**Kick-off: 100 W servo motor for a 40 mm flange**

Builders of small pick-and-place, labelling and test machines want a compact AC servo motor that bolts straight to their plates and gearboxes. We make small motors and will sell this one at a middle price, so cost matters, but not before life and smooth running. Plan for 100,000 a year.

**Output.** 100 W: 0.318 N m at 3000 rpm, 1.11 N m peak, 6000 rpm top speed, from a 200 V class three-phase drive. Position feedback is 20 bits a turn. The drive must know the rotor's place at power-up, without a battery.

**Shaft loads.** 78 N radial, 20 mm ahead of the mounting face, with 54 N of thrust either way. Bearings must last 10,000 hours at rated speed.

**Customer's interface, fixed.** A 40 mm square flange; a 30 h7 pilot, 2.5 mm high; two M4 cap screws on a 46 mm circle, driven from behind. The shaft is 8 h6, 25 mm long, with a 3 x 3 x 14 key and an M3 thread in its end.

**Room.** At most 95 mm behind the mounting face. Motors stand side by side at a 45 mm pitch. Connectors may reach 32 mm above the shaft's axis. Mass is at most 0.45 kg.

**Surroundings.** 0 to 40 °C, IP65 with cables plugged in, except at the shaft. Gearbox oil reaches the front, and customers must be able to renew whatever keeps it out.

**Electrical safety.** Spacing to IEC 60664-1 for a 400 V link, and a 1500 V AC test from winding to housing. Power and feedback cables unplug separately; our cable supplier will tool plugs to suit us.

**Our limits.** The machine shop has no reamer under 2 mm. Assembly has few skilled fitters, so nobody should have to turn a feedback part to an electrical angle.

---

## What the numbers ask for

The flange fixes the section at 40 mm square, so torque must come from length and a good magnetic circuit. The M4 heads take two corners, which leaves two for holding the motor together.

The front bearing's middle is 5.9 mm behind the mounting face and the rear one's 53.5 mm, a span of 47.6 mm. The 78 N load overhangs the front one by 25.9 mm:

- Front: 78 x (47.6 + 25.9) / 47.6 = 120 N.
- Rear: 120 - 78 = 42 N.

## Main choices

| Choice | Taken | Alternative | Why it loses |
|---|---|---|---|
| Poles | 12 teeth, 10 poles | 12 teeth, 8 poles | Winding factor 0.866 against 0.933: 16% more copper loss for the same torque and flux. It cogs 24 times a turn, not 60 |
| Stator core | One-piece ring, needle-wound | Twelve separate teeth | More copper fits, but twelve joints would set the bore round a 0.3 mm running gap |
| Housing | Flange, open frame, rear bracket | Flange and frame as one cup | The 22.8 mm rotor would enter from the rear, and the coils' ring board would shrink from 5.4 to about 3.7 mm wide |
| Feedback | Reflective optical disc | Magnet and chip on the shaft's end | Shorter, but a low-cost chip falls short of 20 useful bits |
| Front bearing | 10 mm bore | 8 mm bore | The seal would run on the diameter over which customers slide their hubs |

## Torque from a 36 mm stator

The stack is 36 mm across and 28.35 mm long: 81 sheets of 0.35 mm. The rotor is 22.6 mm over its magnets. The oil seal drags with about 0.032 N m, so the gap must make 0.35 N m at rated torque and 1.14 N m at peak. Gap shear is T / (π/2 x D² x L): 15 kPa and 50 kPa.

Each tooth carries 134 turns of 0.16 mm wire. They fill 70% of the coil's area and leave a 0.8 mm lane for the needle. I estimate 0.40 N m/A. At 6000 rpm that gives 0.40 x 628 / √3 = 145 V between lines, which leaves room under 200 V. More turns would use that room up.

A phase has 8.5 Ω at 20 °C. The rated current is 0.35 / 0.40 = 0.88 A; 0.84 A would leave only 0.84 x 0.40 - 0.032 = 0.30 N m at the shaft. At 0.88 A the copper loses 3 x 8.5 x 0.88² = 20 W, and about 27 W once it is at 110 °C. Resin cast round the winding carries this heat to the frame and also insulates. Film liners stand 1.5 mm past both ends of the stack.

The magnets sit in two rows, turned 3° apart. That is half the 6° cogging period. At 6000 rpm a 1.76 g magnet pulls with about 7 N, or 0.08 MPa on its glue; a glass wrap backs it up.

## Holding the shaft

The front bearing, 10 x 22 x 6, locates the shaft both ways. Its outer ring sits between a lip and a retaining ring, its inner ring between a collar and a circlip. It has C3 clearance, because the press fit and a warm inner ring use up play. The rear bearing, 8 x 19 x 6, slides in its seat. A wave washer pushes it with 38 N/mm x 0.55 mm = 21 N.

With forward thrust and preload together, the front bearing's equivalent load is about 0.56 x 120 + 1.6 x 75 = 187 N. A catalogue rating of 2.7 kN then gives about 17,000 hours at 3000 rpm.

The highest nominal bending stress is where the 8 mm shaft meets its shoulder: 78 x 18.8 / 50.3 = 29 MPa. The 0.5 mm fillet raises that to about 52 MPa, against some 250 MPa for C45 in rotating bending.

## Two free corners

Two M3 x 55 bolts on the free diagonal draw bracket, frame and flange together. The frame's other corners are relieved to 19.2 mm from the axis at the front, so an M4 head clears them by 0.3 mm.

Spigots centre the housings and 2 mm pins set their angle. At peak torque the front pin could see 1.14 / 0.0246 = 46 N. We can't ream an undersize hole for a plain press-fit pin, so I use grooved pins whose ridges grip a 2 mm hole.

## Twenty bits without setting an angle

The disc has 512 lines, drawn as 64 marks, and 2048 steps in each line make 1,048,576 counts. A second track should give the rotor's place at power-up, but as drawn it can't: a reading takes six of its 64 places, 5.6 mm, and the sensor's window is 2.4 mm wide. The disc may be glued at any angle: its offset to the poles is measured and stored on the board. A gauge sets the hub's height, which leaves a 1 mm optical gap.

## Keeping water, oil and volts apart

An O-ring seals the flange. The cover's gasket is 1.8 mm thick in a 1.4 mm room, squeezed 22%. O-rings or sealing washers shut the bolt holes and the encoder socket. The oil seal sits in a flush, bonded cover that can be warmed and pulled out.

Power blades stand 3.2 mm apart, each in its own cell. Over the barriers, creepage is 10.1 mm. It is still 4.6 mm at the worst pair if gaps under 1 mm count as bridged; 4.0 mm is needed. The earth blade makes first, by 0.8 mm.

The earth lead runs from the ring board through a grommet to its own screw on the bracket. Five signal wires join the encoder board to its socket. Their lead is long enough to plug in with the cover held beside the motor.

## Materials and processes at 100,000 a year

| Pieces | Material | Process | What it asks of the shape |
|---|---|---|---|
| Flange, frame, bracket | A380 | Die-cast, then machined | Even walls; stock on the faces to be machined |
| Seal cover, encoder hub | 6061-T6 | Turned | Fits cut in one chucking |
| Shaft | C45 | Turned, milled, ground | Centres, wheel run-outs |
| Laminations | M270-35A | Progressive die | Flat profile, pilot holes |
| Rotor cores | Sintered steel | Pressed, reamed | Straight prism |
| Insulators, sockets, support, cover | PBT-GF30 V0 | Injection moulded | Draft; a slide for the cover's pedestal |
| Terminal and encoder pins | Brass C260 | Cold headed | Small upset collar |
| Power blades | Brass C260 | Stamped | Flat and straight |
| Gasket | NBR | Compression moulded | Narrow closed ring |
| Circuit boards | FR4 | Etched | Flat |

Bearings, magnets, disc, optical sensor, seals, springs, film, wire and screws are bought.

## Assembly and service

1. Bond the stack, fit liners and insulators, wind, and solder the coil ends to their pins.
2. Bond the stator into the frame from the rear. Add ring board and power socket, solder, and pour the resin.
3. Build the rotor into the flange and guide both in from the front.
4. Add spring, shim and bracket, and tighten the tie bolts. Connect the earth lead.
5. Set the hub, centre the disc, fit the board and store the offset.
6. Plug in the lead, close the cover, then fit seal and key.

Two screws open the encoder. The cast winding can't be repaired; I accept that for its cooling and sealing.

## Check against the brief

| Target | Verdict |
|---|---|
| 0.318 N m, 100 W continuous | To be tested, with the winding's temperature: the hot copper loses about 27 W. At 0.88 A the shaft gets 0.88 x 0.40 - 0.032 = 0.32 N m, or 100 W at 3000 rpm, which leaves next to nothing for bearing drag and iron loss. Hot magnets also lose about 0.1% of their flux per kelvin, so the rated current must rise and its heat be worked out |
| 1.11 N m peak | To be tested; about 2.9 A |
| 6000 rpm | To be tested under load |
| 20 bits, place known at power-up | Met in resolution, 1,048,576 counts; accuracy to be tested. The place at power-up is missed as drawn: it needs a finer code, say 512 places with nine in view over 1.0 mm |
| 78 N and 54 N | Strength met: 52 MPa at the fillet against 250 MPa. Rearward thrust above the 21 N preload shifts the shaft by the front bearing's play, which the optical gap's tolerance must cover |
| 10,000 hours | To be tested; about 17,000 calculated |
| Fixed interface | Met in nominal sizes. The M4 heads clear the frame by only 0.3 mm, so this is to be tested on castings at their limits |
| 95 mm behind the face | Met: 82.5 mm |
| 45 mm pitch | Met: 40.1 mm over the label |
| Connectors within 32 mm | Not shown: the encoder socket reaches 28.5 mm, which leaves 3.5 mm for the cable's plug, still to be drawn |
| Cables unplug separately | Met: power socket in the frame, encoder socket on the cover |
| 0.45 kg | To be weighed; 0.40 kg estimated |
| 0 to 40 °C | To be tested. The encoder board may reach 98 °C on a bare aluminium plate, so heat there is a weak spot: header, plug and wires are rated for 105 °C. A least plate size or a lower rating must be fixed before release |
| IP65, 1500 V AC | To be tested |
| Spacing for 400 V | Met between blades: 4.6 mm at the worst pair. From a phase to the frame, to be tested with the plug in: counted the same way, the bare socket leaves only 0.9 + 1.5 + 0.8 = 3.2 mm, so the plug's sleeves must add the rest |
| Renewable oil sealing | To be tested; it needs heat, a puller and fresh compound |
| No angle set by hand | Met: the offset is stored |
| Smooth running | To be tested; cogging is still to be calculated |
| Middle price | Not costed |

design.py (build123d, millimetres) builds the pieces and their assembly, and ends with product, the parts list, where each made piece names the folder of its shop programs. Its other words: bodies: what moves as one, the first standing still; joins: how the copies of a body hold; joints: a tree, each at 0 in the pose drawn; flexible: thin and springy; cables: drawn only; order: each copy with the way it comes from, and how far; show: about six seconds of the product at work; stands: false if it is held, hung or bolted down; mounted: what a wall, door or bench holds; in_place: wound, tied or threaded where it sits; yearly: how many are made in a year; spec: the ratings, loads, sizes and flows of such a product; drives: what moves each axis; tools: tool points with their payload; tolerances: datums, sizes and fits that matter, by piece. Part 1 of 2:

FILE: design.py
"""AC servo motor, 100 W, 200 V class, 40 mm flange, with oil seal and 20-bit optical encoder.

Pieces on the motor's axis are built as seen from the rear: x to the right, y up, z along the axis toward the rear.
A station (a size that ends in _AT) is a distance behind the flange's mounting face.
"""

from functools import cache
from math import atan2, cos, degrees, hypot, pi, radians, sin, tan

from build123d import *


# Outside
SIDE, CORNER_R, BODY_L = 40, 3.5, 82.5
FLANGE_T, FLANGE_DRAFT = 5, 1.5
PILOT_D, PILOT_H, PILOT_EDGE = 30, 2.5, 0.5  # h7 register for the driven machine
MOUNT_PCD, MOUNT_D, MOUNT_MOUTH_D = 46, 4.3, 4.9  # cored for two M4 screws
RELIEF_ANGLE, TIE_ANGLE = 45, 135  # the diagonals of the mounting holes and of the tie bolts
TIE_PCD = 42
FRAME_L, FRAME_REAR_SIDE = 46, 39.2
RIM_AT, RIM_STEP, RIM_RAMP = 43.6, 0.15, 0.3  # a low raised band round the frame's rear end
RELIEF_R, RELIEF_REAR_R, RELIEF_LIP_R = 11.5, 5.5, 1
RELIEF_FLOOR, RELIEF_REAR_FLOOR = 19.2, 19.4  # from the axis: clears an M4 cap head and its key
SLOT_W, SLOT_L, SLOT_R, SLOT_AT = 13.8, 4.6, 1, 47.3  # locates the power socket
PLUG_SCREW_PITCH, PLUG_SCREW_AT = 12.4, 40.8  # M2, for the power plug; the earthed stack is the floor of both holes
SEAM = 1
COVER_DRAFT, COVER_EDGE_R, COVER_RELIEF_FLOOR = 0.6, 0.8, 19.8
PEDESTAL_W, PEDESTAL_L, PEDESTAL_H, PEDESTAL_R, PEDESTAL_DRAFT = 19.6, 14.8, 2.4, 2.5, 2
PEDESTAL_X, PEDESTAL_AT, PEDESTAL_EDGE_R = -6.4, 73.7, 0.4
LABEL_L, LABEL_H, LABEL_T, LABEL_R, LABEL_Y, LABEL_AT = 35, 20, 0.1, 1.2, 2, 26

# Threads and fits
M2, M3 = 2, 3
PITCH = {M2: 0.4, M3: 0.5}
CLEARANCE_D = {M2: 2.3, M3: 3.4}
LEAD_IN = 0.3
SLIP, CORE_PRESS, PLUG_PRESS = 0.02, 0.02, 0.03  # on the diameter
JOURNAL_PRESS = 0.004  # the middle of k5, +0.001 to +0.007, in the bearings' bores

# Bearings, rings and seals
FRONT_BEARING = (10, 22, 6, 13.8)  # 6900: bore, outside, width, over the inner ring
REAR_BEARING = (8, 19, 6, 11.5)  # 698
FRONT_BEARING_AT, REAR_BEARING_AT = 2.9, 50.5
BALL_SHARE, SHIELD_GAP = 0.28, 0.25  # a ball's radius, as a share of the bearing's section
RING_T, RING_GROOVE_W = 1, 1.1
CIRCLIP_GROOVE_D, RETAINER_GROOVE_D, RETAINER_BORE = 9.6, 23, 19.2  # DIN 471 10 x 1; spiral ring for a 22 bore
SEAL_D, SEAL_W, SEAL_LIP_D = 17, 3, 9.6
WASHER_D, WASHER_BORE, WASHER_T, WASHER_ROOM, WASHER_H, WAVES = 18.6, 14, 0.2, 1, 1.55, 3
SHIM_T = 0.3  # the wave washer's hard seat; the toleranced lengths hold its room within 0.3
FLANGE_ORING_D, CORD, CORD_ROOM, CORD_GROOVE_W = 33, 1, 0.8, 1.3  # squeezed 20 %
SOCKET_ORING_D, SOCKET_CORD, SOCKET_CORD_ROOM, SOCKET_GROOVE_W = 8, 1.5, 1.15, 1.9  # squeezed 23 %
TIE_ORING_D, TIE_GLAND_D, TIE_GLAND_L = 2.8, 4.5, 1.4  # on the tie bolt's plain shank, squeezed 25 %
SEAL_WASHER = (4.5, 2.2, 0.5)  # steel with a bonded lip, under each cover screw: outside, bore, thickness
REBATE, REBATE_LIP = 0.4, 0.45  # in the cover's rim: it locates the gasket
GASKET_T, GASKET_W, GASKET_BEVEL = 1.8, 1.2, 0.25  # squeezed 22 %, and 13 to 31 % at the limits

# Seal cover
SEAL_COVER_D, SEAL_COVER_T, SEAL_COVER_PLAY, SEAL_COVER_BORE = 28.3, 1, 0.1, 11.4
PULLER_D, PULLER_DEPTH = 15, 0.3  # a collet puller hooks in behind the bore when the seal is changed

# Inside of flange and frame
FRONT_SPIGOT_D, FRONT_SPIGOT_L, FRONT_SPIGOT_BORE, FRONT_GROOVE_AT = 35, 3.1, 31, 5.7
FRONT_HUB_D, FRONT_HUB_NOSE_D, LIP_BORE, LIP_T = 25, 22.3, 19.5, 1
POCKET_AT, POCKET_DRAFT, CAST_R, ROOT_R = 3.5, 3.5, 0.8, 0.5
DOWEL_D, DOWEL_L, DOWEL_RADIUS, DOWEL_DEPTH, DOWEL_PILOT_D, DOWEL_PILOT_DEPTH = 2, 6, 24.6, 3.2, 1.8, 3.8
DOWEL_SLIP_D, DOWEL_SLIP_DEPTH = 2.1, 3.5
DOWEL_RIDGE_D = 2.1  # DIN 1474: over the ridges of the grooved half
TIE_BOLT_L = 55
CLOCK_ANGLE, CLOCK_RADIUS, CLOCK_W, CLOCK_OVER, CLOCK_DEPTH = 303, 19.4, 2.1, 0.2, 9.4  # one keyway clocks the stator's lug and the bracket's dowel
CLOCK_DOWEL_OUT = 2.6  # it enters before the spigot, and ends behind the resin's level

# Shaft
SHAFT_D, SHAFT_OUT, SHAFT_EDGE, SHOULDER_AT, SHOULDER_R = 8, 25, 0.4, -1.2, 0.5  # 8 h6
KEY_W, KEY_L, KEYWAY_DEPTH, KEY_FROM_TIP, KEY_ANGLE = 3, 14, 1.8, 2.5, -55
KEYWAY_W = KEY_W - 0.02  # P9
END_THREAD_L, END_DRILL_L, CENTRE_D = 6, 8, 3.2
COLLAR_D, CORE_SEAT_D, NECK_D, STUB_D, STUB_L = 13.5, 12, 11, 6, 7.5
FLAT_L, FLAT_RADIUS, CENTRE_DRILL_L = 4, 2.6, 3  # the stub's flat for the hub's set screw, and its centre
UNDERCUT_W, UNDERCUT_DEPTH = 1.1, 0.2  # run-out for the grinding wheel

# Rotor: ten poles in two rows, offset by half a cogging period
POLES, ROWS, SKEW = 10, 2, 3
ROTOR_AT, CORE_L, CORE_FLATS = 11, 16, 17.6
ROTOR_D, MAGNET_GAP, WRAP_T = 22.6, 0.2, 0.1
PUTTY_D, PUTTY_H, PUTTY_RADIUS = 1.8, 0.7, 7.8

# Stator: twelve teeth, needle-wound in six pairs; 134 turns of 0.16 wire, 0.194 over the enamel, fill 70 % of a coil's 5.66 mm2
TEETH, STATOR_ANGLE, STACK_AT = 12, 15, 12.8
LAMINATIONS, LAMINATION_T = 81, 0.35  # with its varnish; the stack is picked to height within one sheet, and cured under pressure
STATOR_D, STATOR_BORE, BOND = 36, 23.4, 0.04
TOOTH_W, SHOE_W, SHOE_BACK, SLOT_BACK = 3, 4.7, 12.5, 16  # the last two from the axis, along a tooth
LINER_T, LINER_R = 0.15, 0.15
LINER_LAP, LINER_FLAP = 1.5, 1.5  # past each end of the stack, and round each coil's edge at the slot's mouth
PEGS, PEG_RADIUS, PEG_D, PEG_L, PEG_HOLE_D = 3, 16.7, 1, 1.2, 1.2
INSULATOR_T, INSULATOR_H, FRONT_INSULATOR_D = LINER_LAP, 3.4, 34.8
STATOR_LUG_W, STATOR_LUG_NOSE, STATOR_LUG_RADIUS = 1.95, 0.6, 19.2
COIL_GAP, COIL_HEADS = 0.8, (1.5, 2.05)  # the needle's lane; the end turns' height at the shoe and at the yoke
COIL_LEAD, COIL_WRAP_D, COIL_WRAP_H = 0.3, 1.3, 0.6
BRANCHES = [(0, -1), (60, -1), (300, -1), (120, 1), (180, 1), (240, 1)]  # the middle of each pair, and the side of the tooth with its pins: none stands near the plug's screws
PIN_D, PIN_COLLAR_D, PIN_DEPTH, PIN_RADIAL, PIN_OFFSET, PIN_TIP, PIN_PROUD = 0.8, 1, 1.8, 16.6, 1.3, 0.1, 0.4
BOARD_T = 1
RING_BOARD_D, RING_BOARD_BORE, PIN_HOLE_D = 30.8, 20, 1
RING_EAR_W, RING_EAR_TO, RING_EAR_R = 4.8, 17.6, 0.8  # resin and air pass between the ears, through gaps 2.4 wide
RESIN_AT, RESIN_STEP_AT, RESIN_END_AT, RESIN_BORE = 8.5, 44.5, 48, 19.6

CONTACT_PITCH, POWER_CONTACTS, CONTACT_AT = 3.2, 4, 47
POWER_PLAY, POWER_BASE, POWER_FLOOR, POWER_TOP = 0.1, 13.4, 1.2, 18.5
POWER_CELL_L, POWER_CELL_R, POWER_BARRIER_T = 2.8, 0.3, 0.8  # each blade has a cell of its own, with barriers against creepage from floor to rim
POWER_KEY = 0.9  # the earth cell's rear corners are bevelled: they stop a reversed plug 0.7 above the nearest contact
CONTACT_T, CONTACT_W, CONTACT_TAIL, CONTACT_ANCHOR_W, CONTACT_ANCHOR_L = 0.46, 0.8, 2.1, 1.3, 0.6
PHASE_TIP, EARTH_TIP = 17, 17.8  # earth makes first and breaks last
PLASTIC_DRAFT = 1

# Earth lead and terminal
EARTH_ANGLE, EARTH_RADIUS, EARTH_LEAD_D, EARTH_PAD_HOLE_D = 58, 14.1, 1, 1
EARTH_SLOT_L, EARTH_SLOT_W, GROMMET_LIP, GROMMET_SLIT = 5, 2.4, 0.4, 0.1  # the crimped terminal passes the slot
EARTH_LOOP_RADIUS, EARTH_LOOP_R, EARTH_LOOP_AT = 16, 3.2, 61  # 25 of slack, laid beside the board support
EARTH_SCREW_ANGLE, EARTH_SCREW_RADIUS, EARTH_BOSS_H, LUG_ANGLE = -3, 15, 3.5, 93
LOCK_D, LOCK_T, LOCK_TEETH = 4.5, 0.3, 9  # DIN 6798 A
LUG_D, LUG_T, LUG_L, LUG_BARREL_D, LUG_BARREL_L = 4.4, 0.5, 6, 1.8, 2.6

# Rear bracket: heights count from its seat on the frame
REAR_SPIGOT_L, REAR_SPIGOT_BORE, NOTCH_W = 2.5, 32.4, 15
PLATE_FRONT, PLATE_REAR, EAR_T, EAR_FROM, EAR_TO = -0.4, 1.6, 2.5, 5, 18.2
TIE_BOSS_D, TIE_BOSS_H, BOSS_D, BOSS_H, BRACKET_DRAFT = 6.4, 5, 4.6, 6.5, 2
REAR_HUB_D, REAR_HUB_WALL, REAR_HUB_BORE, SUPPORT_PILOT_D = 24.2, 1.5, 13, 23
BOSS_THREAD_L, BOSS_DRILL_L = 4.7, 5.4
BOARD_SCREW_RADIUS, BOARD_SCREW_ANGLES = 15.1, (80, 195, 300)  # uneven, so that support and board fit one way
COVER_SCREW = (-15.8, 8.3)

# Encoder
HUB_D, HUB_FLANGE_D, HUB_FLANGE_T, HUB_L, SET_SCREW_L = 10, 15, 3.6, 7, 4
HUB_GAUGE = 6  # the hub slides on its stub until a gauge on the bracket's bosses sets the disc's seat so far behind them
DISC_D, DISC_BORE, DISC_T, DISC_PLAY = 25, 9, 1, 0.4  # the play lets the disc be centred by its track
TRACK_PITCH, MARK_L, MARK_W, MARK_DEPTH, MARKS = 1.1, 1, 0.5, 0.05, 64  # each track has 64 places
DISC_CODE = 0x0218A392CD3D5DBF  # the inner track: no run of six places comes twice, so it gives the poles' place at power-up
MODULE_W, MODULE_H, MODULE_RADIUS, MODULE_GAP = 4, 1, 10, 1
WINDOW_L, WINDOW_W = 3.2, 2.4  # an LED between two arrays 0.6 wide and 2.2 apart: each sees a strip of 0.3, and may stray 0.35 on its track
SUPPORT_D, SUPPORT_WALL, SUPPORT_PLAY, SUPPORT_BOSS_D = 28.1, 1, 0.2, 4.4
LOCATOR_ANGLE, LOCATOR_RADIUS, LOCATOR_RIB_W, LOCATOR_D, LOCATOR_L = -5, 15.3, 2.2, 1.5, 1.4  # two pins on the support locate the board
LOCATOR_HOLE_D, LOCATOR_SLOT_L = 1.6, 2.2  # a hole beside the optical module, and a slot opposite
BOARD_D, BOARD_BORE, BOARD_NOTCH_R, BOARD_HOLE_D = 35, 7, 4, 2.2
WIRES, WIRE_D, WIRE_PITCH = 5, 0.6, 1  # Molex Pico-Clasp, with 105 C wire
LOOP_R, LOOP_X = 4.5, 10  # the lead is about 65 long, so that it can be plugged with the cover off
HEADER, HEADER_PLACE, PLUG, PLUG_HEAD = (7, 3, 4.7), (-4.5, -11.4), (5.8, 1.9, 3), (6.4, 2.8, 1.5)
BOARD_SCREW_L, COVER_SCREW_L, SHORT_SCREW_L = 14, 6, 4

# Inside of the cover
COVER_WALL, COVER_FLOOR_R, TUBE_D, TUBE_BORE, TUBE_FLOOR, TUBE_DRAFT = 1.5, 0.35, 6.6, 4.7, 2, 0.5
INSERT_D, INSERT_L, INSERT_ROOM = 3, 3, 0.5
PEDESTAL_POCKET_D = 2.8

# Encoder socket: x to the right and y to the rear, as seen from the front
SOCKET_W, SOCKET_L, SOCKET_R, SOCKET_T = 18.6, 14, 2.3, 1
BLOCK_W, BLOCK_L, BLOCK_H, BLOCK_R = 17.2, 13.4, 6.1, 1.2
SOCKET_SCREW, SOCKET_INSERT = (6.6, -4.7), (6.2, 4.3)
SCREW_NOTCH_R, FRONT_WALL, BAY_FROM = 2.3, -3.8, -3.7
WELL_W, WELL_L, BAY_W, BAY_FRONT, BAY_REAR, WELL_R = 15, 2.8, 6.4, -2.8, 5, 0.6
SOCKET_EDGE_R, PIP_D, PIP_PLACE = 0.2, 1, (3.4, -5.6)
SOCKET_FLOOR, COLLAR_L, COLLAR_PLAY = 1, 1.6, 0.2
SIGNAL_PITCH, FRONT_ROW, REAR_ROW, SIGNAL_PIN_L, SIGNAL_PIN_TIP = 2, -0.3, 1.9, 9, 5.1

# Sizes and stations that follow
FRONT_JOURNAL_D, REAR_JOURNAL_D = FRONT_BEARING[0] + JOURNAL_PRESS, REAR_BEARING[0] + JOURNAL_PRESS
SEAL_SKIRT_D = FRONT_BEARING[1] - BOND
SEAL_AT = SEAL_COVER_T - PILOT_H
LIP_AT = FRONT_BEARING_AT + FRONT_BEARING[2]
RING_AT = FRONT_BEARING_AT - RING_T
GROOVE_AT = RING_AT - (RING_GROOVE_W - RING_T) / 2
ROTOR_END_AT = ROTOR_AT + ROWS * CORE_L
STACK_L = LAMINATIONS * LAMINATION_T
STACK_END_AT = STACK_AT + STACK_L
PIN_AT = STACK_END_AT + INSULATOR_H - PIN_DEPTH
REAR_INSULATOR_D = STATOR_D - 2 * LINER_T
POWER_CELL_W = CONTACT_PITCH - POWER_BARRIER_T
PAD_AT = CONTACT_AT - CONTACT_T / 2
RING_BOARD_AT = PAD_AT - BOARD_T
BRACKET_AT = FLANGE_T + FRAME_L
STUB_AT = REAR_BEARING_AT + REAR_BEARING[2]
SHAFT_END_AT = STUB_AT + STUB_L
POCKET_FLOOR = STUB_AT + SHIM_T + WASHER_ROOM - BRACKET_AT
SUPPORT_AT = BRACKET_AT + BOSS_H
DISC_AT = SUPPORT_AT + HUB_GAUGE
HUB_AT = DISC_AT + DISC_T - HUB_L
SET_SCREW_AT = DISC_AT - HUB_FLANGE_T / 2
BOARD_AT = DISC_AT + DISC_T + MODULE_GAP + MODULE_H
COVER_AT = BRACKET_AT + SEAM
COVER_L = BODY_L - COVER_AT
PEDESTAL_TOP = SIDE / 2 + PEDESTAL_H
TERMINAL_PIN = (PAD_AT + PIN_PROUD - PIN_AT, PIN_DEPTH / 3)  # length, place of the collar
SIGNAL_PIN_FOOT = SIGNAL_PIN_TIP - SIGNAL_PIN_L
SIGNAL_PIN = (SIGNAL_PIN_L, (SOCKET_FLOOR - COLLAR_L) / 2 - SIGNAL_PIN_FOOT)
STAND = (Align.CENTER, Align.CENTER, Align.MIN)


def polar(radius, angle):
    return radius * cos(radians(angle)), radius * sin(radians(angle))


def turned(place, angle):
    return polar(hypot(*place), degrees(atan2(place[1], place[0])) + angle)


def taper(length, angle):
    return length * tan(radians(angle))


def both(place):
    """A place and the one across the centre from it."""
    return [place, (-place[0], -place[1])]


def row(count, pitch):
    return [(k - (count - 1) / 2) * pitch for k in range(count)]


TIE_PLACES = both(polar(TIE_PCD / 2, TIE_ANGLE))
DOWEL_PLACE = polar(DOWEL_RADIUS, TIE_ANGLE)
BOARD_SCREW_PLACES = [polar(BOARD_SCREW_RADIUS, angle) for angle in BOARD_SCREW_ANGLES]
CLOCK_PLACE, LOCATOR_PLACES = polar(CLOCK_RADIUS, CLOCK_ANGLE), both(polar(LOCATOR_RADIUS, LOCATOR_ANGLE))
EARTH_PAD, EARTH_SCREW = polar(EARTH_RADIUS, EARTH_ANGLE), polar(EARTH_SCREW_RADIUS, EARTH_SCREW_ANGLE)
SLOT_ANGLES = [STATOR_ANGLE + (k + 0.5) * 360 / TEETH for k in range(TEETH)]
EAR_ANGLES = [angle + hand * 180 / TEETH for angle, hand in BRANCHES]
PIN_PLACES = [turned((PIN_RADIAL, side * hand * PIN_OFFSET), angle) for angle, (_, hand) in zip(EAR_ANGLES, BRANCHES) for side in (1, -1)]  # start and end of each pair
CONTACT_XS = row(POWER_CONTACTS, CONTACT_PITCH)
SIGNAL_PLACES = [(x, FRONT_ROW) for x in row(4, SIGNAL_PITCH)] + [(x, REAR_ROW) for x in row(3, SIGNAL_PITCH)]
PEDESTAL_PLANE = Plane((PEDESTAL_X, PEDESTAL_TOP, PEDESTAL_AT - COVER_AT), x_dir=(-1, 0, 0), z_dir=(0, 1, 0))  # on the cover
UPRIGHT = Plane((0, 0, 0), x_dir=(-1, 0, 0), z_dir=(0, 1, 0))  # its z points up, its y to the rear


def outline(corners):
    """A polygon; a corner with a third number is rounded by it."""
    with BuildSketch() as sketch:
        Polygon(*(corner[:2] for corner in corners), align=None)
        for x, y, *radius in corners:
            if radius:
                fillet(sketch.vertices().sort_by_distance((x, y))[0], radius[0])
    return sketch.sketch


def half_section(*corners):
    """A sketch of (radius, z) corners, to be revolved about z; a third number rounds the corner."""
    with BuildSketch(Plane.XZ) as sketch:
        add(outline(corners))
    return sketch.sketch


def radial_plane(radius, angle):
    """It faces outward at that place; its y runs along the axis."""
    return Plane(polar(radius, angle), x_dir=polar(1, angle + 90), z_dir=polar(1, angle))


def body_section(z, side, floor, relief_r, corner_r=CORNER_R, lip_r=RELIEF_LIP_R):
    """The square of frame and cover, with the two corners behind the mounting holes relieved."""
    with BuildSketch(Plane.XY.offset(z)) as sketch:
        RectangleRounded(side, side, corner_r)
        with PolarLocations(floor + relief_r, 2, RELIEF_ANGLE):
            Circle(relief_r, mode=Mode.SUBTRACT)
        fillet([v for v in sketch.vertices() if v.X * v.Y > 0], lip_r)
    return sketch.sketch


def cover_section(z, inset=0):
    inset += taper(z, COVER_DRAFT)
    return body_section(z, SIDE - 2 * inset, COVER_RELIEF_FLOOR - inset, RELIEF_REAR_R + inset, CORNER_R - inset, max(RELIEF_LIP_R - inset, 0.4))


def both_flanks(flank, inset):
    """One side of a stator slot, as (along the tooth, across it), with the slot's apex and its other side; the slot lies on the x axis."""
    half = 180 / TEETH
    flank = [turned(corner, -half) for corner in (*flank, (SHOE_BACK + inset, TOOTH_W / 2 + inset), (SLOT_BACK - inset, TOOTH_W / 2 + inset))]
    return [*flank, ((SLOT_BACK - inset) / cos(radians(half)), 0), *((x, -y) for x, y in reversed(flank))]


def coil_half_width(u):
    return taper(u, 180 / TEETH) - COIL_GAP / 2


def slot_corners():
    """Its mouth runs out into the bore; all other corners are rounded."""
    corners = both_flanks([(STATOR_BORE / 2 - 1, SHOE_W / 2), (SHOE_BACK, SHOE_W / 2)], 0)
    return [corners[0], *((*corner, LINER_R + LINER_T) for corner in corners[1:-1]), corners[-1]]


def toothed_ring(outside, bore):
    slot = outline(slot_corners())
    with BuildSketch() as sketch:
        Circle(outside / 2)
        Circle(bore / 2, mode=Mode.SUBTRACT)
        with PolarLocations(0, TEETH, 180 / TEETH):
            add(slot, mode=Mode.SUBTRACT)
    return sketch.sketch


# Housing


def make_front_flange():
    """Origin: the middle of the mounting face."""
    pilot, spigot, seat = PILOT_D / 2, (FRONT_SPIGOT_D - SLIP) / 2, FRONT_BEARING[1] / 2
    groove, recess = FRONT_SPIGOT_D / 2 - CORD_ROOM, (SEAL_COVER_D + SEAL_COVER_PLAY) / 2
    spigot_end, hub_end = FLANGE_T + FRONT_SPIGOT_L, LIP_AT + LIP_T
    nose = (FRONT_HUB_D - FRONT_HUB_NOSE_D) / 2
    lean = taper(spigot_end - POCKET_AT, POCKET_DRAFT)
    with BuildPart() as part:
        with BuildSketch(Plane.XY.offset(FLANGE_T)):
            RectangleRounded(SIDE, SIDE, CORNER_R)
        extrude(amount=FLANGE_T, dir=(0, 0, -1), taper=FLANGE_DRAFT)
        # pilot
        revolve(half_section((0, -PILOT_H), (pilot - PILOT_EDGE, -PILOT_H), (pilot, PILOT_EDGE - PILOT_H), (pilot, 0), (0, 0)))
        # spigot with its O-ring groove
        revolve(half_section((0, FLANGE_T), (spigot, FLANGE_T), (spigot, FRONT_GROOVE_AT), (groove, FRONT_GROOVE_AT), (groove, FRONT_GROOVE_AT + CORD_GROOVE_W),
                             (spigot, FRONT_GROOVE_AT + CORD_GROOVE_W), (spigot, spigot_end - LEAD_IN), (spigot - LEAD_IN, spigot_end), (0, spigot_end)))
        # bearing hub, and the cored pocket round it
        revolve(half_section((0, spigot_end), (FRONT_HUB_D / 2, spigot_end), (FRONT_HUB_D / 2 - taper(hub_end - nose - spigot_end, POCKET_DRAFT), hub_end - nose),
                             (FRONT_HUB_NOSE_D / 2, hub_end), (0, hub_end)))
        revolve(half_section((FRONT_HUB_D / 2 + lean, POCKET_AT, CAST_R), (FRONT_SPIGOT_BORE / 2 - lean, POCKET_AT, CAST_R), (FRONT_SPIGOT_BORE / 2, spigot_end),
                             (FRONT_HUB_D / 2, spigot_end)), mode=Mode.SUBTRACT)
        # recess of the seal cover, bearing seat, groove of the retaining ring, lip
        revolve(half_section((0, -PILOT_H), (recess, -PILOT_H), (recess, SEAL_AT), (seat + LEAD_IN, SEAL_AT), (seat, SEAL_AT + LEAD_IN), (seat, GROOVE_AT),
                             (RETAINER_GROOVE_D / 2, GROOVE_AT), (RETAINER_GROOVE_D / 2, GROOVE_AT + RING_GROOVE_W), (seat, GROOVE_AT + RING_GROOVE_W),
                             (seat, LIP_AT), (LIP_BORE / 2, LIP_AT), (LIP_BORE / 2, hub_end), (0, hub_end)), mode=Mode.SUBTRACT)
        with PolarLocations(MOUNT_PCD / 2, 2, RELIEF_ANGLE):
            Cone(MOUNT_MOUTH_D / 2, MOUNT_D / 2, FLANGE_T, align=STAND, mode=Mode.SUBTRACT)
        with Locations(Plane.XY.offset(FLANGE_T)):
            with Locations(*TIE_PLACES):
                Hole(M3 / 2)
            with Locations(DOWEL_PLACE):
                CounterBoreHole(DOWEL_PILOT_D / 2, DOWEL_D / 2, DOWEL_DEPTH, DOWEL_PILOT_DEPTH)
    return part.part


def frame_section(z, proud=0):
    ends = (SIDE, FRAME_REAR_SIDE), (RELIEF_FLOOR, RELIEF_REAR_FLOOR), (RELIEF_R, RELIEF_REAR_R)
    side, floor, relief_r = (front + (rear - front) * z / FRAME_L for front, rear in ends)
    return body_section(z, side + 2 * proud, floor + proud, relief_r - proud, CORNER_R + proud)


def frame_skin(stock=0):
    rim = RIM_AT - FLANGE_T
    with BuildPart() as part:
        loft([frame_section(-stock), frame_section(rim), frame_section(rim + RIM_RAMP, RIM_STEP), frame_section(FRAME_L + stock, RIM_STEP)], ruled=True)
    return part.part


def make_frame():
    """Origin: the middle of the front face."""
    register, seat, shoulder = FRONT_SPIGOT_D / 2, STATOR_D / 2, STACK_AT - FLANGE_T
    with BuildPart() as part:
        add(frame_skin())
        # register for the flange, and the stator's seat behind a shoulder
        revolve(half_section((0, 0), (register + LEAD_IN, 0), (register, 2 * LEAD_IN), (register, shoulder), (seat, shoulder),
                             (seat, FRAME_L - LEAD_IN), (seat + LEAD_IN, FRAME_L), (0, FRAME_L)), mode=Mode.SUBTRACT)
        # tie holes, with a gland that shuts each off from the encoder's room
        with Locations(*((*place, FRAME_L) for place in TIE_PLACES)):
            CounterBoreHole(CLEARANCE_D[M3] / 2, TIE_GLAND_D / 2, TIE_GLAND_L)
        with Locations(DOWEL_PLACE):
            Cylinder(DOWEL_SLIP_D / 2, DOWEL_SLIP_DEPTH, align=STAND, mode=Mode.SUBTRACT)
        # keyway for the stator's lug and the bracket's dowel
        with BuildSketch(Plane.XY.offset(FRAME_L)):
            SlotCenterPoint(polar(seat, CLOCK_ANGLE), polar(CLOCK_RADIUS + CLOCK_OVER, CLOCK_ANGLE), CLOCK_W)
        extrude(amount=-CLOCK_DEPTH, mode=Mode.SUBTRACT)
        # slot and screw holes for the power plug
        with BuildSketch(UPRIGHT):
            with Locations((0, SLOT_AT - FLANGE_T)):
                RectangleRounded(SLOT_W, SLOT_L, SLOT_R)
            with Locations(*((x, PLUG_SCREW_AT - FLANGE_T) for x in row(2, PLUG_SCREW_PITCH))):
                Circle(M2 / 2)
        extrude(amount=SIDE, mode=Mode.SUBTRACT)
    return part.part


def bracket_ears():
    with BuildSketch() as ear:
        with Locations((-EAR_FROM, EAR_FROM)):
            Rectangle(EAR_TO - EAR_FROM, EAR_TO - EAR_FROM, align=(Align.MAX, Align.MIN))
        fillet(ear.vertices().sort_by_distance((0, 0))[-1], EAR_TO - TIE_PLACES[0][1])
    with BuildSketch() as sketch:
        with PolarLocations(0, 2):
            add(ear.sketch)
    return sketch.sketch


def bracket_body(stock=0):
    """The bracket as cast, without drilled holes; stock stands on its hub and on the bosses that are faced."""
    spigot, boss_h, hub_end = (STATOR_D - SLIP) / 2, BOSS_H + stock, POCKET_FLOOR + REAR_HUB_WALL + stock
    lean = taper(REAR_SPIGOT_L + PLATE_FRONT, 2 * BRACKET_DRAFT)
    with BuildPart() as part:
        # spigot, plate and hub
        revolve(half_section((0, PLATE_FRONT), (REAR_SPIGOT_BORE / 2 - lean, PLATE_FRONT, ROOT_R), (REAR_SPIGOT_BORE / 2, -REAR_SPIGOT_L), (spigot - LEAD_IN, -REAR_SPIGOT_L),
                             (spigot, LEAD_IN - REAR_SPIGOT_L), (spigot, 0), (spigot - taper(PLATE_REAR, BRACKET_DRAFT), PLATE_REAR),
                             (REAR_HUB_D / 2, PLATE_REAR, ROOT_R), (REAR_HUB_D / 2 - taper(hub_end - PLATE_REAR, BRACKET_DRAFT), hub_end), (0, hub_end)))
        for ear in bracket_ears().faces():
            extrude(ear, amount=EAR_T, taper=BRACKET_DRAFT)
        # bosses for the tie bolts, the cover, the earth terminal and the board support
        for places, d, height in ((TIE_PLACES, TIE_BOSS_D, TIE_BOSS_H), (both(COVER_SCREW), BOSS_D, boss_h), ([EARTH_SCREW], BOSS_D, EARTH_BOSS_H)):
            with Locations(*places):
                Cone(d / 2, d / 2 - taper(height, BRACKET_DRAFT), height, align=STAND)
        with BuildSketch():
            for angle in BOARD_SCREW_ANGLES:
                SlotCenterPoint(polar((REAR_BEARING[1] / 2 + BOARD_SCREW_RADIUS) / 2, angle), polar(BOARD_SCREW_RADIUS, angle), BOSS_D)
        extrude(amount=boss_h, taper=BRACKET_DRAFT)
        add(bracket_notch(), mode=Mode.SUBTRACT)
        # cored slot for the earth lead
        with BuildSketch(Plane.XY.offset(PLATE_FRONT)):
            with Locations(EARTH_PAD):
                SlotOverall(EARTH_SLOT_L, EARTH_SLOT_W, rotation=EARTH_ANGLE + 90)
        extrude(amount=PLATE_REAR - PLATE_FRONT, taper=-BRACKET_DRAFT, mode=Mode.SUBTRACT)
    return part.part


def bracket_notch():
    """Room for the power socket in the spigot."""
    lean = taper(REAR_SPIGOT_L + PLATE_FRONT, 2 * BRACKET_DRAFT)
    with BuildPart() as part:
        with BuildSketch(Plane.XZ):
            Polygon((-NOTCH_W / 2, PLATE_FRONT), (-NOTCH_W / 2 - lean, -REAR_SPIGOT_L), (NOTCH_W / 2 + lean, -REAR_SPIGOT_L), (NOTCH_W / 2, PLATE_FRONT), align=None)
        extrude(amount=SIDE / 2, dir=(0, 1, 0))
    return part.part


def make_rear_bracket():
    """Origin: the middle of its seat on the frame."""
    seat, pilot, hub_end = REAR_BEARING[1] / 2, SUPPORT_PILOT_D / 2, POCKET_FLOOR + REAR_HUB_WALL
    with BuildPart() as part:
        add(bracket_body())
        # pilot of the board support
        revolve(half_section((pilot, BOSS_H), (REAR_HUB_D / 2, BOSS_H), (REAR_HUB_D / 2, hub_end), (pilot - LEAD_IN, hub_end), (pilot, hub_end - LEAD_IN)), mode=Mode.SUBTRACT)
        # seat of bearing, shim and wave washer
        revolve(half_section((0, PLATE_FRONT), (seat + LEAD_IN, PLATE_FRONT), (seat, PLATE_FRONT + LEAD_IN), (seat, POCKET_FLOOR),
                             (REAR_HUB_BORE / 2, POCKET_FLOOR), (REAR_HUB_BORE / 2, hub_end), (0, hub_end)), mode=Mode.SUBTRACT)
        with Locations(*TIE_PLACES):
            Hole(CLEARANCE_D[M3] / 2)
        with Locations(CLOCK_PLACE):
            Hole(DOWEL_D / 2)
        with Locations(EARTH_SCREW):
            Hole(M2 / 2)
        with Locations(Plane.XY.offset(BOSS_H)):
            with Locations(*BOARD_SCREW_PLACES, *both(COVER_SCREW)):
                CounterBoreHole((M2 - PITCH[M2]) / 2, M2 / 2, BOSS_THREAD_L, BOSS_DRILL_L)
    return part.part


def make_seal_cover():
    """Origin: the middle of the outer face, which lies flush in the pilot."""
    skirt, end = SEAL_SKIRT_D / 2, SEAL_COVER_T + SEAL_W
    with BuildPart() as part:
        revolve(half_section((SEAL_COVER_BORE / 2 + LEAD_IN, 0), (SEAL_COVER_D / 2, 0), (SEAL_COVER_D / 2, SEAL_COVER_T), (skirt, SEAL_COVER_T), (skirt, end - LEAD_IN),
                             (skirt - LEAD_IN, end), (SEAL_D / 2 + LEAD_IN, end), (SEAL_D / 2, end - LEAD_IN), (SEAL_D / 2, SEAL_COVER_T), (PULLER_D / 2, SEAL_COVER_T),
                             (PULLER_D / 2, SEAL_COVER_T - PULLER_DEPTH), (SEAL_COVER_BORE / 2, SEAL_COVER_T - PULLER_DEPTH), (SEAL_COVER_BORE / 2, LEAD_IN)))
    return part.part


def socket_opening():
    """The pedestal's hole and O-ring recess, hanging from z = 0."""
    hole, recess, depth = (SOCKET_ORING_D + COLLAR_PLAY) / 2, SOCKET_ORING_D / 2 + SOCKET_GROOVE_W, PEDESTAL_H + 2 * COVER_WALL
    with BuildPart() as part:
        revolve(half_section((0, 0), (recess, 0), (recess - taper(SOCKET_CORD_ROOM, PEDESTAL_DRAFT), -SOCKET_CORD_ROOM),
                             (hole + taper(depth, PLASTIC_DRAFT), -SOCKET_CORD_ROOM), (hole, -depth), (0, -depth)))
    return part.part


def make_encoder_cover():
    """Origin: the middle of the rim."""
    tube_from, floor_to = SUPPORT_AT - COVER_AT, SUPPORT_AT - COVER_AT + TUBE_FLOOR
    tube_l, well_l = COVER_L - COVER_WALL / 2 - tube_from, COVER_L - floor_to
    root = PEDESTAL_H + COVER_WALL * 2 / 3
    spread = 2 * taper(root, PEDESTAL_DRAFT)
    with BuildPart() as part:
        loft([cover_section(0), cover_section(COVER_L)], ruled=True)
        fillet(part.edges().group_by(Axis.Z)[-1], COVER_EDGE_R)
        loft([cover_section(0, COVER_WALL), cover_section(COVER_L - COVER_WALL, COVER_WALL)], ruled=True, mode=Mode.SUBTRACT)
        fillet(part.faces().filter_by(Plane.XY).sort_by(Axis.Z)[-2].edges(), COVER_FLOOR_R)
        # two screw tubes, which seat on the bracket and so set the gasket's squeeze
        with Locations(*both(COVER_SCREW)):
            with Locations((0, 0, tube_from)):
                Cone(TUBE_D / 2, TUBE_D / 2 + taper(tube_l, TUBE_DRAFT), tube_l, align=STAND)
                Cone(CLEARANCE_D[M2] / 2, CLEARANCE_D[M2] / 2 + taper(TUBE_FLOOR, PLASTIC_DRAFT), TUBE_FLOOR, align=STAND, mode=Mode.SUBTRACT)
            with Locations((0, 0, floor_to)):
                Cone(TUBE_BORE / 2, TUBE_BORE / 2 + taper(well_l, TUBE_DRAFT), well_l, align=STAND, mode=Mode.SUBTRACT)
        # pedestal of the encoder socket
        with BuildSketch(PEDESTAL_PLANE.offset(-root)):
            RectangleRounded(PEDESTAL_W + spread, PEDESTAL_L + spread, PEDESTAL_R)
        extrude(amount=root, taper=PEDESTAL_DRAFT)
        fillet(part.faces().sort_by(Axis.Y)[-1].edges(), PEDESTAL_EDGE_R)
        with Locations(PEDESTAL_PLANE):
            add(socket_opening(), mode=Mode.SUBTRACT)
            with Locations(*both(SOCKET_SCREW)):
                Hole(INSERT_D / 2, INSERT_L + INSERT_ROOM)
        with BuildSketch(PEDESTAL_PLANE):
            with Locations(*both((SOCKET_SCREW[0], -SOCKET_SCREW[1]))):
                Circle(PEDESTAL_POCKET_D / 2)
        extrude(amount=-PEDESTAL_H, taper=PEDESTAL_DRAFT, mode=Mode.SUBTRACT)
        # rebate for the gasket
        extrude(cover_section(0, REBATE_LIP), amount=REBATE, mode=Mode.SUBTRACT)
    return part.part


def make_cover_gasket():
    """Drawn free. Its section narrows to a sealing land on each side."""
    heights = ((0, GASKET_BEVEL), (GASKET_T / 2, 0), (GASKET_T, GASKET_BEVEL))
    with BuildPart() as part:
        loft([cover_section(z, REBATE_LIP + bevel) for z, bevel in heights], ruled=True)
        loft([cover_section(z, REBATE_LIP + GASKET_W - bevel) for z, bevel in heights], ruled=True, mode=Mode.SUBTRACT)
    return part.part


# Rotor


def shaft_steps():
    """From the tip to the rear end: diameter, first and last station."""
    return [(SHAFT_D, -SHAFT_OUT, SHOULDER_AT), (FRONT_JOURNAL_D, SHOULDER_AT, LIP_AT), (COLLAR_D, LIP_AT, ROTOR_AT), (CORE_SEAT_D + CORE_PRESS, ROTOR_AT, ROTOR_END_AT),
            (NECK_D, ROTOR_END_AT, REAR_BEARING_AT), (REAR_JOURNAL_D, REAR_BEARING_AT, STUB_AT), (STUB_D - SLIP, STUB_AT, SHAFT_END_AT)]


def shaft_grooves():
    """Root diameter and first station: the circlip's groove, then the undercuts at the ground shoulders."""
    return [(CIRCLIP_GROOVE_D, GROOVE_AT), *((d - 2 * UNDERCUT_DEPTH, at) for d, at in ((FRONT_BEARING[0], LIP_AT - UNDERCUT_W), (CORE_SEAT_D, ROTOR_AT), (REAR_BEARING[0], REAR_BEARING_AT), (STUB_D, STUB_AT)))]


def make_shaft():
    """Origin: on the axis, in the plane of the mounting face; the keyway faces +x."""
    with BuildPart() as part:
        with BuildSketch(Plane.XZ) as profile:
            for d, first, last in shaft_steps():
                with Locations((0, first)):
                    Rectangle(d / 2, last - first, align=Align.MIN)
            corner = lambda d, at: profile.vertices().sort_by_distance((d / 2, at))[0]
            fillet(corner(SHAFT_D, SHOULDER_AT), SHOULDER_R)
            chamfer(corner(SHAFT_D, -SHAFT_OUT), SHAFT_EDGE)
            for k, (d, first, last) in enumerate(shaft_steps()[1:]):
                chamfer(corner(d, last if k else first), LEAD_IN)
            for d, at in shaft_grooves():
                with Locations((d / 2, at)):
                    Rectangle(COLLAR_D, UNDERCUT_W, align=Align.MIN, mode=Mode.SUBTRACT)
        revolve()
        # a centre in each end; the M3 thread is cut through the tip's after grinding
        with Locations(Plane((0, 0, -SHAFT_OUT), z_dir=(0, 0, -1))):
            CounterBoreHole((M3 - PITCH[M3]) / 2, M3 / 2, END_THREAD_L, END_DRILL_L)
            CounterSinkHole(M3 / 2, CENTRE_D / 2, END_THREAD_L, 60)
        with Locations(Plane.XY.offset(SHAFT_END_AT)):
            CounterSinkHole((M2 - PITCH[M2]) / 2, CENTRE_D / 2, CENTRE_DRILL_L, 60)
        with Locations((FLAT_RADIUS, 0, SHAFT_END_AT)):
            Box(STUB_D, STUB_D, FLAT_L, align=(Align.MIN, Align.CENTER, Align.MAX), mode=Mode.SUBTRACT)
        with BuildSketch(Plane.YZ.offset(SHAFT_D / 2 - KEYWAY_DEPTH)):
            with Locations((0, KEY_FROM_TIP + KEY_L / 2 - SHAFT_OUT)):
                SlotOverall(KEY_L, KEYWAY_W, rotation=90)
        extrude(amount=KEY_W, mode=Mode.SUBTRACT)
    return part.part


def make_rotor_core():
    """One flat for each magnet."""
    with BuildPart() as part:
        with BuildSketch():
            RegularPolygon(CORE_FLATS / 2, POLES, major_radius=False, rotation=180 / POLES)
            Circle(CORE_SEAT_D / 2, mode=Mode.SUBTRACT)
        extrude(amount=CORE_L)
        chamfer(part.edges().filter_by(GeomType.CIRCLE), LEAD_IN)
    return part.part


def make_rotor_magnet():
    half = 180 / POLES
    width = lambda x: taper(x, half) - MAGNET_GAP / 2
    with BuildPart() as part:
        with BuildSketch():
            Polygon((CORE_FLATS / 2, -width(CORE_FLATS / 2)), (ROTOR_D, -width(ROTOR_D)), (ROTOR_D, width(ROTOR_D)), (CORE_FLATS / 2, width(CORE_FLATS / 2)), align=None)
            with Locations(Rot(0, 0, 180)):
                Circle(ROTOR_D / 2, mode=Mode.INTERSECT)
        extrude(amount=CORE_L)
    return part.part


def make_ring(outside, bore, height):
    with BuildPart() as part:
        with BuildSketch():
            Circle(outside / 2)
            Circle(bore / 2, mode=Mode.SUBTRACT)
        extrude(amount=height)
    return part.part


def make_magnet_wrap():
    return make_ring(ROTOR_D + 2 * WRAP_T, ROTOR_D, ROWS * CORE_L)


def make_balance_putty():
    with BuildPart() as part:
        Cylinder(PUTTY_D / 2, PUTTY_H, align=STAND)
        fillet(part.edges().sort_by(Axis.Z)[-1], PUTTY_H * 0.8)
    return part.part


def make_key():
    with BuildPart() as part:
        with BuildSketch(Plane.YZ):
            SlotOverall(KEY_L, KEY_W, rotation=90)
        extrude(amount=KEY_W)
    return part.part


# Stator


def make_stator_lamination():
    with BuildPart() as part:
        extrude(toothed_ring(STATOR_D - BOND, STATOR_BORE), amount=LAMINATION_T)
        with PolarLocations(PEG_RADIUS, PEGS):
            Hole(PEG_HOLE_D / 2)
    return part.part


@cache
def make_slot_liner():
    """For the slot on the x axis; z = 0 is the middle of the stack. Its flaps stand in the mouth while the needle winds, and are then tucked up against the coils."""
    tip, sides = SHOE_BACK + LINER_T + LINER_FLAP, []
    for inset, radius in ((0, LINER_R + LINER_T), (LINER_T, LINER_R)):
        out = (LINER_T - inset) / cos(radians(180 / TEETH))
        corners = both_flanks([(u, coil_half_width(u) + out) for u in (tip, SHOE_BACK + inset)], inset)
        sides.append([corners[0], *((*corner, radius) for corner in corners[1:-1]), corners[-1]])
    with BuildPart() as part:
        extrude(outline(sides[0] + sides[1][::-1]), amount=STACK_L / 2 + LINER_LAP, both=True)
    return part.part


def make_insulator(outside):
    """Origin: the middle of the face on the stack. Its floor has the stack's slots, so the liners lap it; rim and shoes stand over their edges."""
    bore = STATOR_BORE + 2 * LINER_T
    with BuildPart() as part:
        extrude(toothed_ring(outside, bore), amount=INSULATOR_T)
        with BuildSketch(Plane.XY.offset(INSULATOR_T)):
            Circle(outside / 2)
            RegularPolygon(SLOT_BACK - LINER_T, TEETH, major_radius=False, rotation=180 / TEETH, mode=Mode.SUBTRACT)
        extrude(amount=INSULATOR_H - INSULATOR_T)
        with BuildSketch(Plane.XY.offset(INSULATOR_T)):
            with PolarLocations(SHOE_BACK + LINER_T, TEETH):
                Rectangle(SHOE_W / 2, SHOE_W, align=(Align.MAX, Align.CENTER))
            Circle(bore / 2, mode=Mode.SUBTRACT)
        extrude(amount=COIL_HEADS[0])
        with PolarLocations(PEG_RADIUS, PEGS):
            with Locations((0, 0, -PEG_L)):
                Cone(PEG_D / 2 - taper(PEG_L, 2 * PLASTIC_DRAFT), PEG_D / 2, PEG_L, align=STAND)
    return part.part


@cache
def make_front_insulator():
    return make_insulator(FRONT_INSULATOR_D)


@cache
def make_rear_insulator():
    """Moulded round the terminal pins, with a lug for the frame's keyway."""
    half, lean = STATOR_LUG_W / 2, taper(INSULATOR_H - INSULATOR_T, PLASTIC_DRAFT)
    flank = [(half - LEAD_IN, INSULATOR_T - STATOR_LUG_NOSE), (half, INSULATOR_T), (half - lean, INSULATOR_H)]
    with BuildPart() as part:
        with Locations(Rot(0, 0, STATOR_ANGLE)):
            add(make_insulator(REAR_INSULATOR_D))
        with BuildSketch(radial_plane(STATOR_LUG_RADIUS, CLOCK_ANGLE)):
            Polygon(*flank, *((-y, z) for y, z in reversed(flank)), align=None)
        extrude(amount=PIN_RADIAL - STATOR_LUG_RADIUS)
        add(terminal_pins(), mode=Mode.SUBTRACT)
    return part.part


@cache
def make_insulating_band():
    """Film between the frame and the pins, pads and rear end turns. Origin: the middle of the stack's rear face."""
    with BuildPart() as part:
        add(make_ring(STATOR_D, REAR_INSULATOR_D, RESIN_END_AT - STACK_END_AT))
        # punched for the power socket and the lug
        with Locations((0, 0, SLOT_AT - SLOT_L / 2 - STACK_END_AT)):
            Box(SLOT_W, STATOR_D, SLOT_L, align=(Align.CENTER, Align.MIN, Align.MIN), mode=Mode.SUBTRACT)
        with BuildSketch(radial_plane(STATOR_LUG_RADIUS, CLOCK_ANGLE)):
            with Locations((0, INSULATOR_H)):
                Rectangle(CLOCK_W, INSULATOR_H - INSULATOR_T + STATOR_LUG_NOSE, align=(Align.CENTER, Align.MAX))
        extrude(amount=PIN_RADIAL - STATOR_LUG_RADIUS, mode=Mode.SUBTRACT)
    return part.part

@cache
def coil_outline(hand):
    """All that a pair of coils encloses, on either side of the slot on the x axis; z = 0 is the middle of the stack. hand: the side that has the pins."""
    half, floor, rim = 180 / TEETH, STACK_L / 2 + INSULATOR_T, STACK_L / 2 + INSULATOR_H
    entry = SLOT_BACK - 2 * COIL_LEAD
    on_tooth = lambda side, u, v: turned((u, hand * v), side * hand * half)
    start = [on_tooth(1, PIN_RADIAL, PIN_OFFSET), on_tooth(1, entry, PIN_OFFSET)]
    end = [on_tooth(1, PIN_RADIAL, -PIN_OFFSET), on_tooth(-1, SLOT_BACK + COIL_LEAD, PIN_OFFSET), on_tooth(-1, entry, PIN_OFFSET)]
    with BuildPart() as coil:
        for u, head in zip((SHOE_BACK + LINER_T, SLOT_BACK - LINER_T), COIL_HEADS):
            with BuildSketch(Plane.YZ.offset(u)):
                RectangleRounded(2 * coil_half_width(u), 2 * (floor + head), min(head, coil_half_width(u) - TOOTH_W / 2 - LINER_T))
        loft(ruled=True)
    with BuildPart() as part:
        with Locations(Rot(0, 0, -half), Rot(0, 0, half)):
            add(coil.part)
        # the wire crosses to the second tooth uncut, and goes round it the other way
        with Locations((entry, 0, floor + COIL_LEAD)):
            Box(COIL_LEAD, 2 * COIL_GAP, COIL_LEAD)
        # its start and end are led over the insulator's rim and wrapped round the pins
        with BuildSketch(Plane.XY.offset(rim)):
            for a, b in (start, end[:2], end[1:]):
                SlotCenterPoint((Vector(a) + Vector(b)) / 2, b, COIL_LEAD)
        extrude(amount=COIL_LEAD)
        with Locations((*start[0], rim), (*end[0], rim)):
            Cylinder(COIL_WRAP_D / 2, COIL_WRAP_H, align=STAND)
    return part.part


def make_coil_pair(hand):
    half = 180 / TEETH
    with BuildPart() as part:
        add(coil_outline(hand))
        with Locations(Rot(0, 0, -half), Rot(0, 0, half)):
            Box(STATOR_D, TOOTH_W + 2 * LINER_T, STACK_L + 2 * INSULATOR_T, mode=Mode.SUBTRACT)
        with Locations(*(turned((PIN_RADIAL, v), hand * half) for v in row(2, 2 * PIN_OFFSET))):
            Hole(PIN_D / 2)
        with Locations(*(Rot(0, 0, angle) for angle in row(3, 2 * half))):
            add(make_slot_liner(), mode=Mode.SUBTRACT)
    return part.part


def make_stator_coil():
    return make_coil_pair(-1)


def make_mirrored_stator_coil():
    return make_coil_pair(1)


def pin_outline(length, collar_at):
    """A pointed pin with an upset collar, which anchors it in the moulding."""
    r, bulge = PIN_D / 2, (PIN_COLLAR_D - PIN_D) / 2
    return [(0, 0), (r - PIN_TIP, 0), (r, PIN_TIP), (r, collar_at - 2 * bulge), (r + bulge, collar_at - bulge), (r + bulge, collar_at + bulge), (r, collar_at + 2 * bulge),
            (r, length - PIN_TIP), (r - PIN_TIP, length), (0, length)]


def make_pin(length, collar_at):
    with BuildPart() as part:
        revolve(half_section(*pin_outline(length, collar_at)))
    return part.part


def make_terminal_pin():
    return make_pin(*TERMINAL_PIN)


def terminal_pins():
    """As they stand in the rear insulator."""
    pin = make_terminal_pin()
    return [Pos(*place, INSULATOR_H - PIN_DEPTH) * pin for place in PIN_PLACES]


@cache
def ring_board_outline():
    """A ring with an ear for each pair of pins, and a flat on which the power socket stands."""
    with BuildSketch() as sketch:
        Circle(RING_BOARD_D / 2)
        with Locations((0, POWER_BASE)):
            Rectangle(RING_BOARD_D, RING_BOARD_D, align=(Align.CENTER, Align.MIN), mode=Mode.SUBTRACT)
        with Locations(*(Rot(0, 0, angle) for angle in EAR_ANGLES)):
            Rectangle(RING_EAR_TO, RING_EAR_W, align=(Align.MIN, Align.CENTER))
        fillet([v for v in sketch.vertices() if abs(v.Y - POWER_BASE) > SLIP and abs(v.Y) > SLIP], RING_EAR_R)
        Circle(RING_BOARD_BORE / 2, mode=Mode.SUBTRACT)
    return sketch.sketch


def make_connection_board():
    with BuildPart() as part:
        extrude(ring_board_outline(), amount=BOARD_T)
        with Locations(*PIN_PLACES):
            Hole(PIN_HOLE_D / 2)
        with Locations(EARTH_PAD):
            Hole(EARTH_PAD_HOLE_D / 2)
    return part.part


def power_cell_section(x, height):
    """The cell round the blade at x, which takes one sleeve of the plug; the earth's is keyed."""
    lean = taper(POWER_TOP - height, PLASTIC_DRAFT / 2)
    with BuildSketch(UPRIGHT.offset(height)) as sketch:
        with Locations((-x, 0)):
            Rectangle(POWER_CELL_W - 2 * lean, POWER_CELL_L - 2 * lean)
        if x == CONTACT_XS[-1]:
            chamfer(sketch.vertices().group_by(Axis.Y)[-1], POWER_KEY)
        fillet(sketch.vertices(), POWER_CELL_R)
    return sketch.sketch


@cache
def power_socket_outside():
    with BuildPart() as part:
        with BuildSketch(UPRIGHT.offset(POWER_BASE)):
            RectangleRounded(SLOT_W - POWER_PLAY, SLOT_L - POWER_PLAY, SLOT_R)
        extrude(amount=POWER_TOP - POWER_BASE, taper=PLASTIC_DRAFT / 2)
        chamfer(part.faces().sort_by(Axis.Y)[0].edges(), LEAD_IN)
    return part.part


def make_power_socket():
    """Origin: on the axis, under the middle of the frame's slot, into which it is bonded from outside. It is moulded round its straight contacts."""
    with BuildPart() as part:
        add(power_socket_outside())
        for x in CONTACT_XS:
            loft([power_cell_section(x, POWER_BASE + POWER_FLOOR), power_cell_section(x, POWER_TOP)], ruled=True, mode=Mode.SUBTRACT)
        add(power_contacts(), mode=Mode.SUBTRACT)
    return part.part


def contact_outline(tip):
    """A blade's blank, from the socket's underside: a tail for the board's pad, an anchor in the floor, a pointed tip."""
    half, anchor, point, top = CONTACT_W / 2, CONTACT_ANCHOR_W / 2, CONTACT_W / 4, tip - POWER_BASE
    low, high = (POWER_FLOOR / 2 + y for y in row(2, CONTACT_ANCHOR_L))
    side = [(half - point, -CONTACT_TAIL), (half, 2 * point - CONTACT_TAIL), (half, low - point), (anchor, low), (anchor, high), (half, high + point), (half, top - 2 * point), (half - point, top)]
    return [*side, *((-x, y) for x, y in reversed(side))]


def make_blade(tip):
    """Origin: the middle of its section in the socket's underside."""
    with BuildPart() as part:
        extrude(outline(contact_outline(tip)), amount=CONTACT_T / 2, both=True)
    return part.part


def make_power_contact():
    return make_blade(PHASE_TIP)


def make_earth_contact():
    return make_blade(EARTH_TIP)


def power_contacts():
    """U, V, W and earth, as they stand in the power socket."""
    blades = [make_power_contact()] * (POWER_CONTACTS - 1) + [make_earth_contact()]
    return [Pos(x, POWER_BASE, CONTACT_AT - SLOT_AT) * blade for x, blade in zip(CONTACT_XS, blades)]


def make_stator_encapsulation():
    """Filled resin round both winding heads and the board, and between the coils. Origin: on the axis, in the plane of the mounting face."""
    bore, middle = STATOR_BORE / 2, STACK_AT + STACK_L / 2
    cone = STACK_AT - INSULATOR_T - COIL_HEADS[0] - RESIN_AT
    inside = [*(Location((0, 0, middle), angle) * make_slot_liner() for angle in SLOT_ANGLES), *(Location((0, 0, middle), angle) * coil_outline(hand) for angle, hand in BRANCHES),
              Location((0, 0, STACK_AT), STATOR_ANGLE) * Rot(180, 0, 0) * make_front_insulator(), Pos(0, 0, STACK_END_AT) * make_rear_insulator(),
              Pos(0, 0, SLOT_AT) * power_socket_outside(), *(Pos(0, 0, SLOT_AT) * blade for blade in power_contacts())]
    with BuildPart() as part:
        revolve(half_section((bore + cone, RESIN_AT), (FRONT_SPIGOT_D / 2, RESIN_AT), (FRONT_SPIGOT_D / 2, STACK_AT), (REAR_INSULATOR_D / 2, STACK_AT), (REAR_INSULATOR_D / 2, RESIN_END_AT),
                             (RESIN_BORE / 2, RESIN_END_AT), (RESIN_BORE / 2, RESIN_STEP_AT), (bore, RESIN_STEP_AT), (bore, RESIN_AT + cone)))
        with BuildSketch(Plane.XY.offset(STACK_AT)):
            add(toothed_ring(STATOR_D, STATOR_BORE - 2 * LINER_T), rotation=STATOR_ANGLE)
        extrude(amount=STACK_L, mode=Mode.SUBTRACT)
        add(inside, mode=Mode.SUBTRACT)
        # room of the board, the pins and the earth lead
        with BuildSketch(Plane.XY.offset(RING_BOARD_AT)):
            add(ring_board_outline())
        extrude(amount=BOARD_T, mode=Mode.SUBTRACT)
        with Locations(*((*place, PIN_AT) for place in PIN_PLACES)):
            Cylinder(PIN_D / 2, TERMINAL_PIN[0], align=STAND, mode=Mode.SUBTRACT)
        with Locations((*EARTH_PAD, PAD_AT)):
            Cylinder(EARTH_LEAD_D / 2 + LINER_T, SLOT_L, align=STAND, mode=Mode.SUBTRACT)
    return part.part.solids().sort_by(SortBy.VOLUME)[-1]


# Encoder


def make_encoder_hub():
    """Origin: the middle of its nose. Its set screw, on the x axis, bears on the stub's flat."""
    seat, spigot, bore = HUB_L - DISC_T, (DISC_BORE - DISC_PLAY) / 2, STUB_D / 2
    with BuildPart() as part:
        revolve(half_section((bore + LEAD_IN, 0), (HUB_D / 2 - LEAD_IN, 0), (HUB_D / 2, LEAD_IN), (HUB_D / 2, seat - HUB_FLANGE_T), (HUB_FLANGE_D / 2, seat - HUB_FLANGE_T),
                             (HUB_FLANGE_D / 2, seat), (spigot, seat), (spigot, HUB_L - LEAD_IN), (spigot - LEAD_IN, HUB_L), (bore, HUB_L), (bore, LEAD_IN)))
        with BuildSketch(Plane.YZ):
            with Locations((0, SET_SCREW_AT - HUB_AT)):
                Circle(M2 / 2)
        extrude(amount=HUB_FLANGE_D, mode=Mode.SUBTRACT)
    return part.part


def make_code_disc():
    code_radius, line_radius = (MODULE_RADIUS + r for r in row(2, TRACK_PITCH))
    with BuildPart() as part:
        add(make_ring(DISC_D, DISC_BORE, DISC_T))
        with BuildSketch(Plane.XY.offset(DISC_T)):
            with PolarLocations(line_radius, MARKS):
                Rectangle(MARK_L, MARK_W)
            with Locations(*(place for k, place in enumerate(PolarLocations(code_radius, MARKS).local_locations) if DISC_CODE >> k & 1)):
                Rectangle(MARK_L, MARK_W)
        extrude(amount=-MARK_DEPTH, mode=Mode.SUBTRACT)
    return part.part


def make_optical_module():
    """Origin: the middle of its solder face. The window of light source and receivers faces -z."""
    with BuildPart() as part:
        Box(MODULE_W, MODULE_W, MODULE_H, align=(Align.CENTER, Align.CENTER, Align.MAX))
        with Locations((0, 0, -MODULE_H)):
            Box(WINDOW_L, WINDOW_W, MODULE_H / 5, mode=Mode.SUBTRACT)
    return part.part
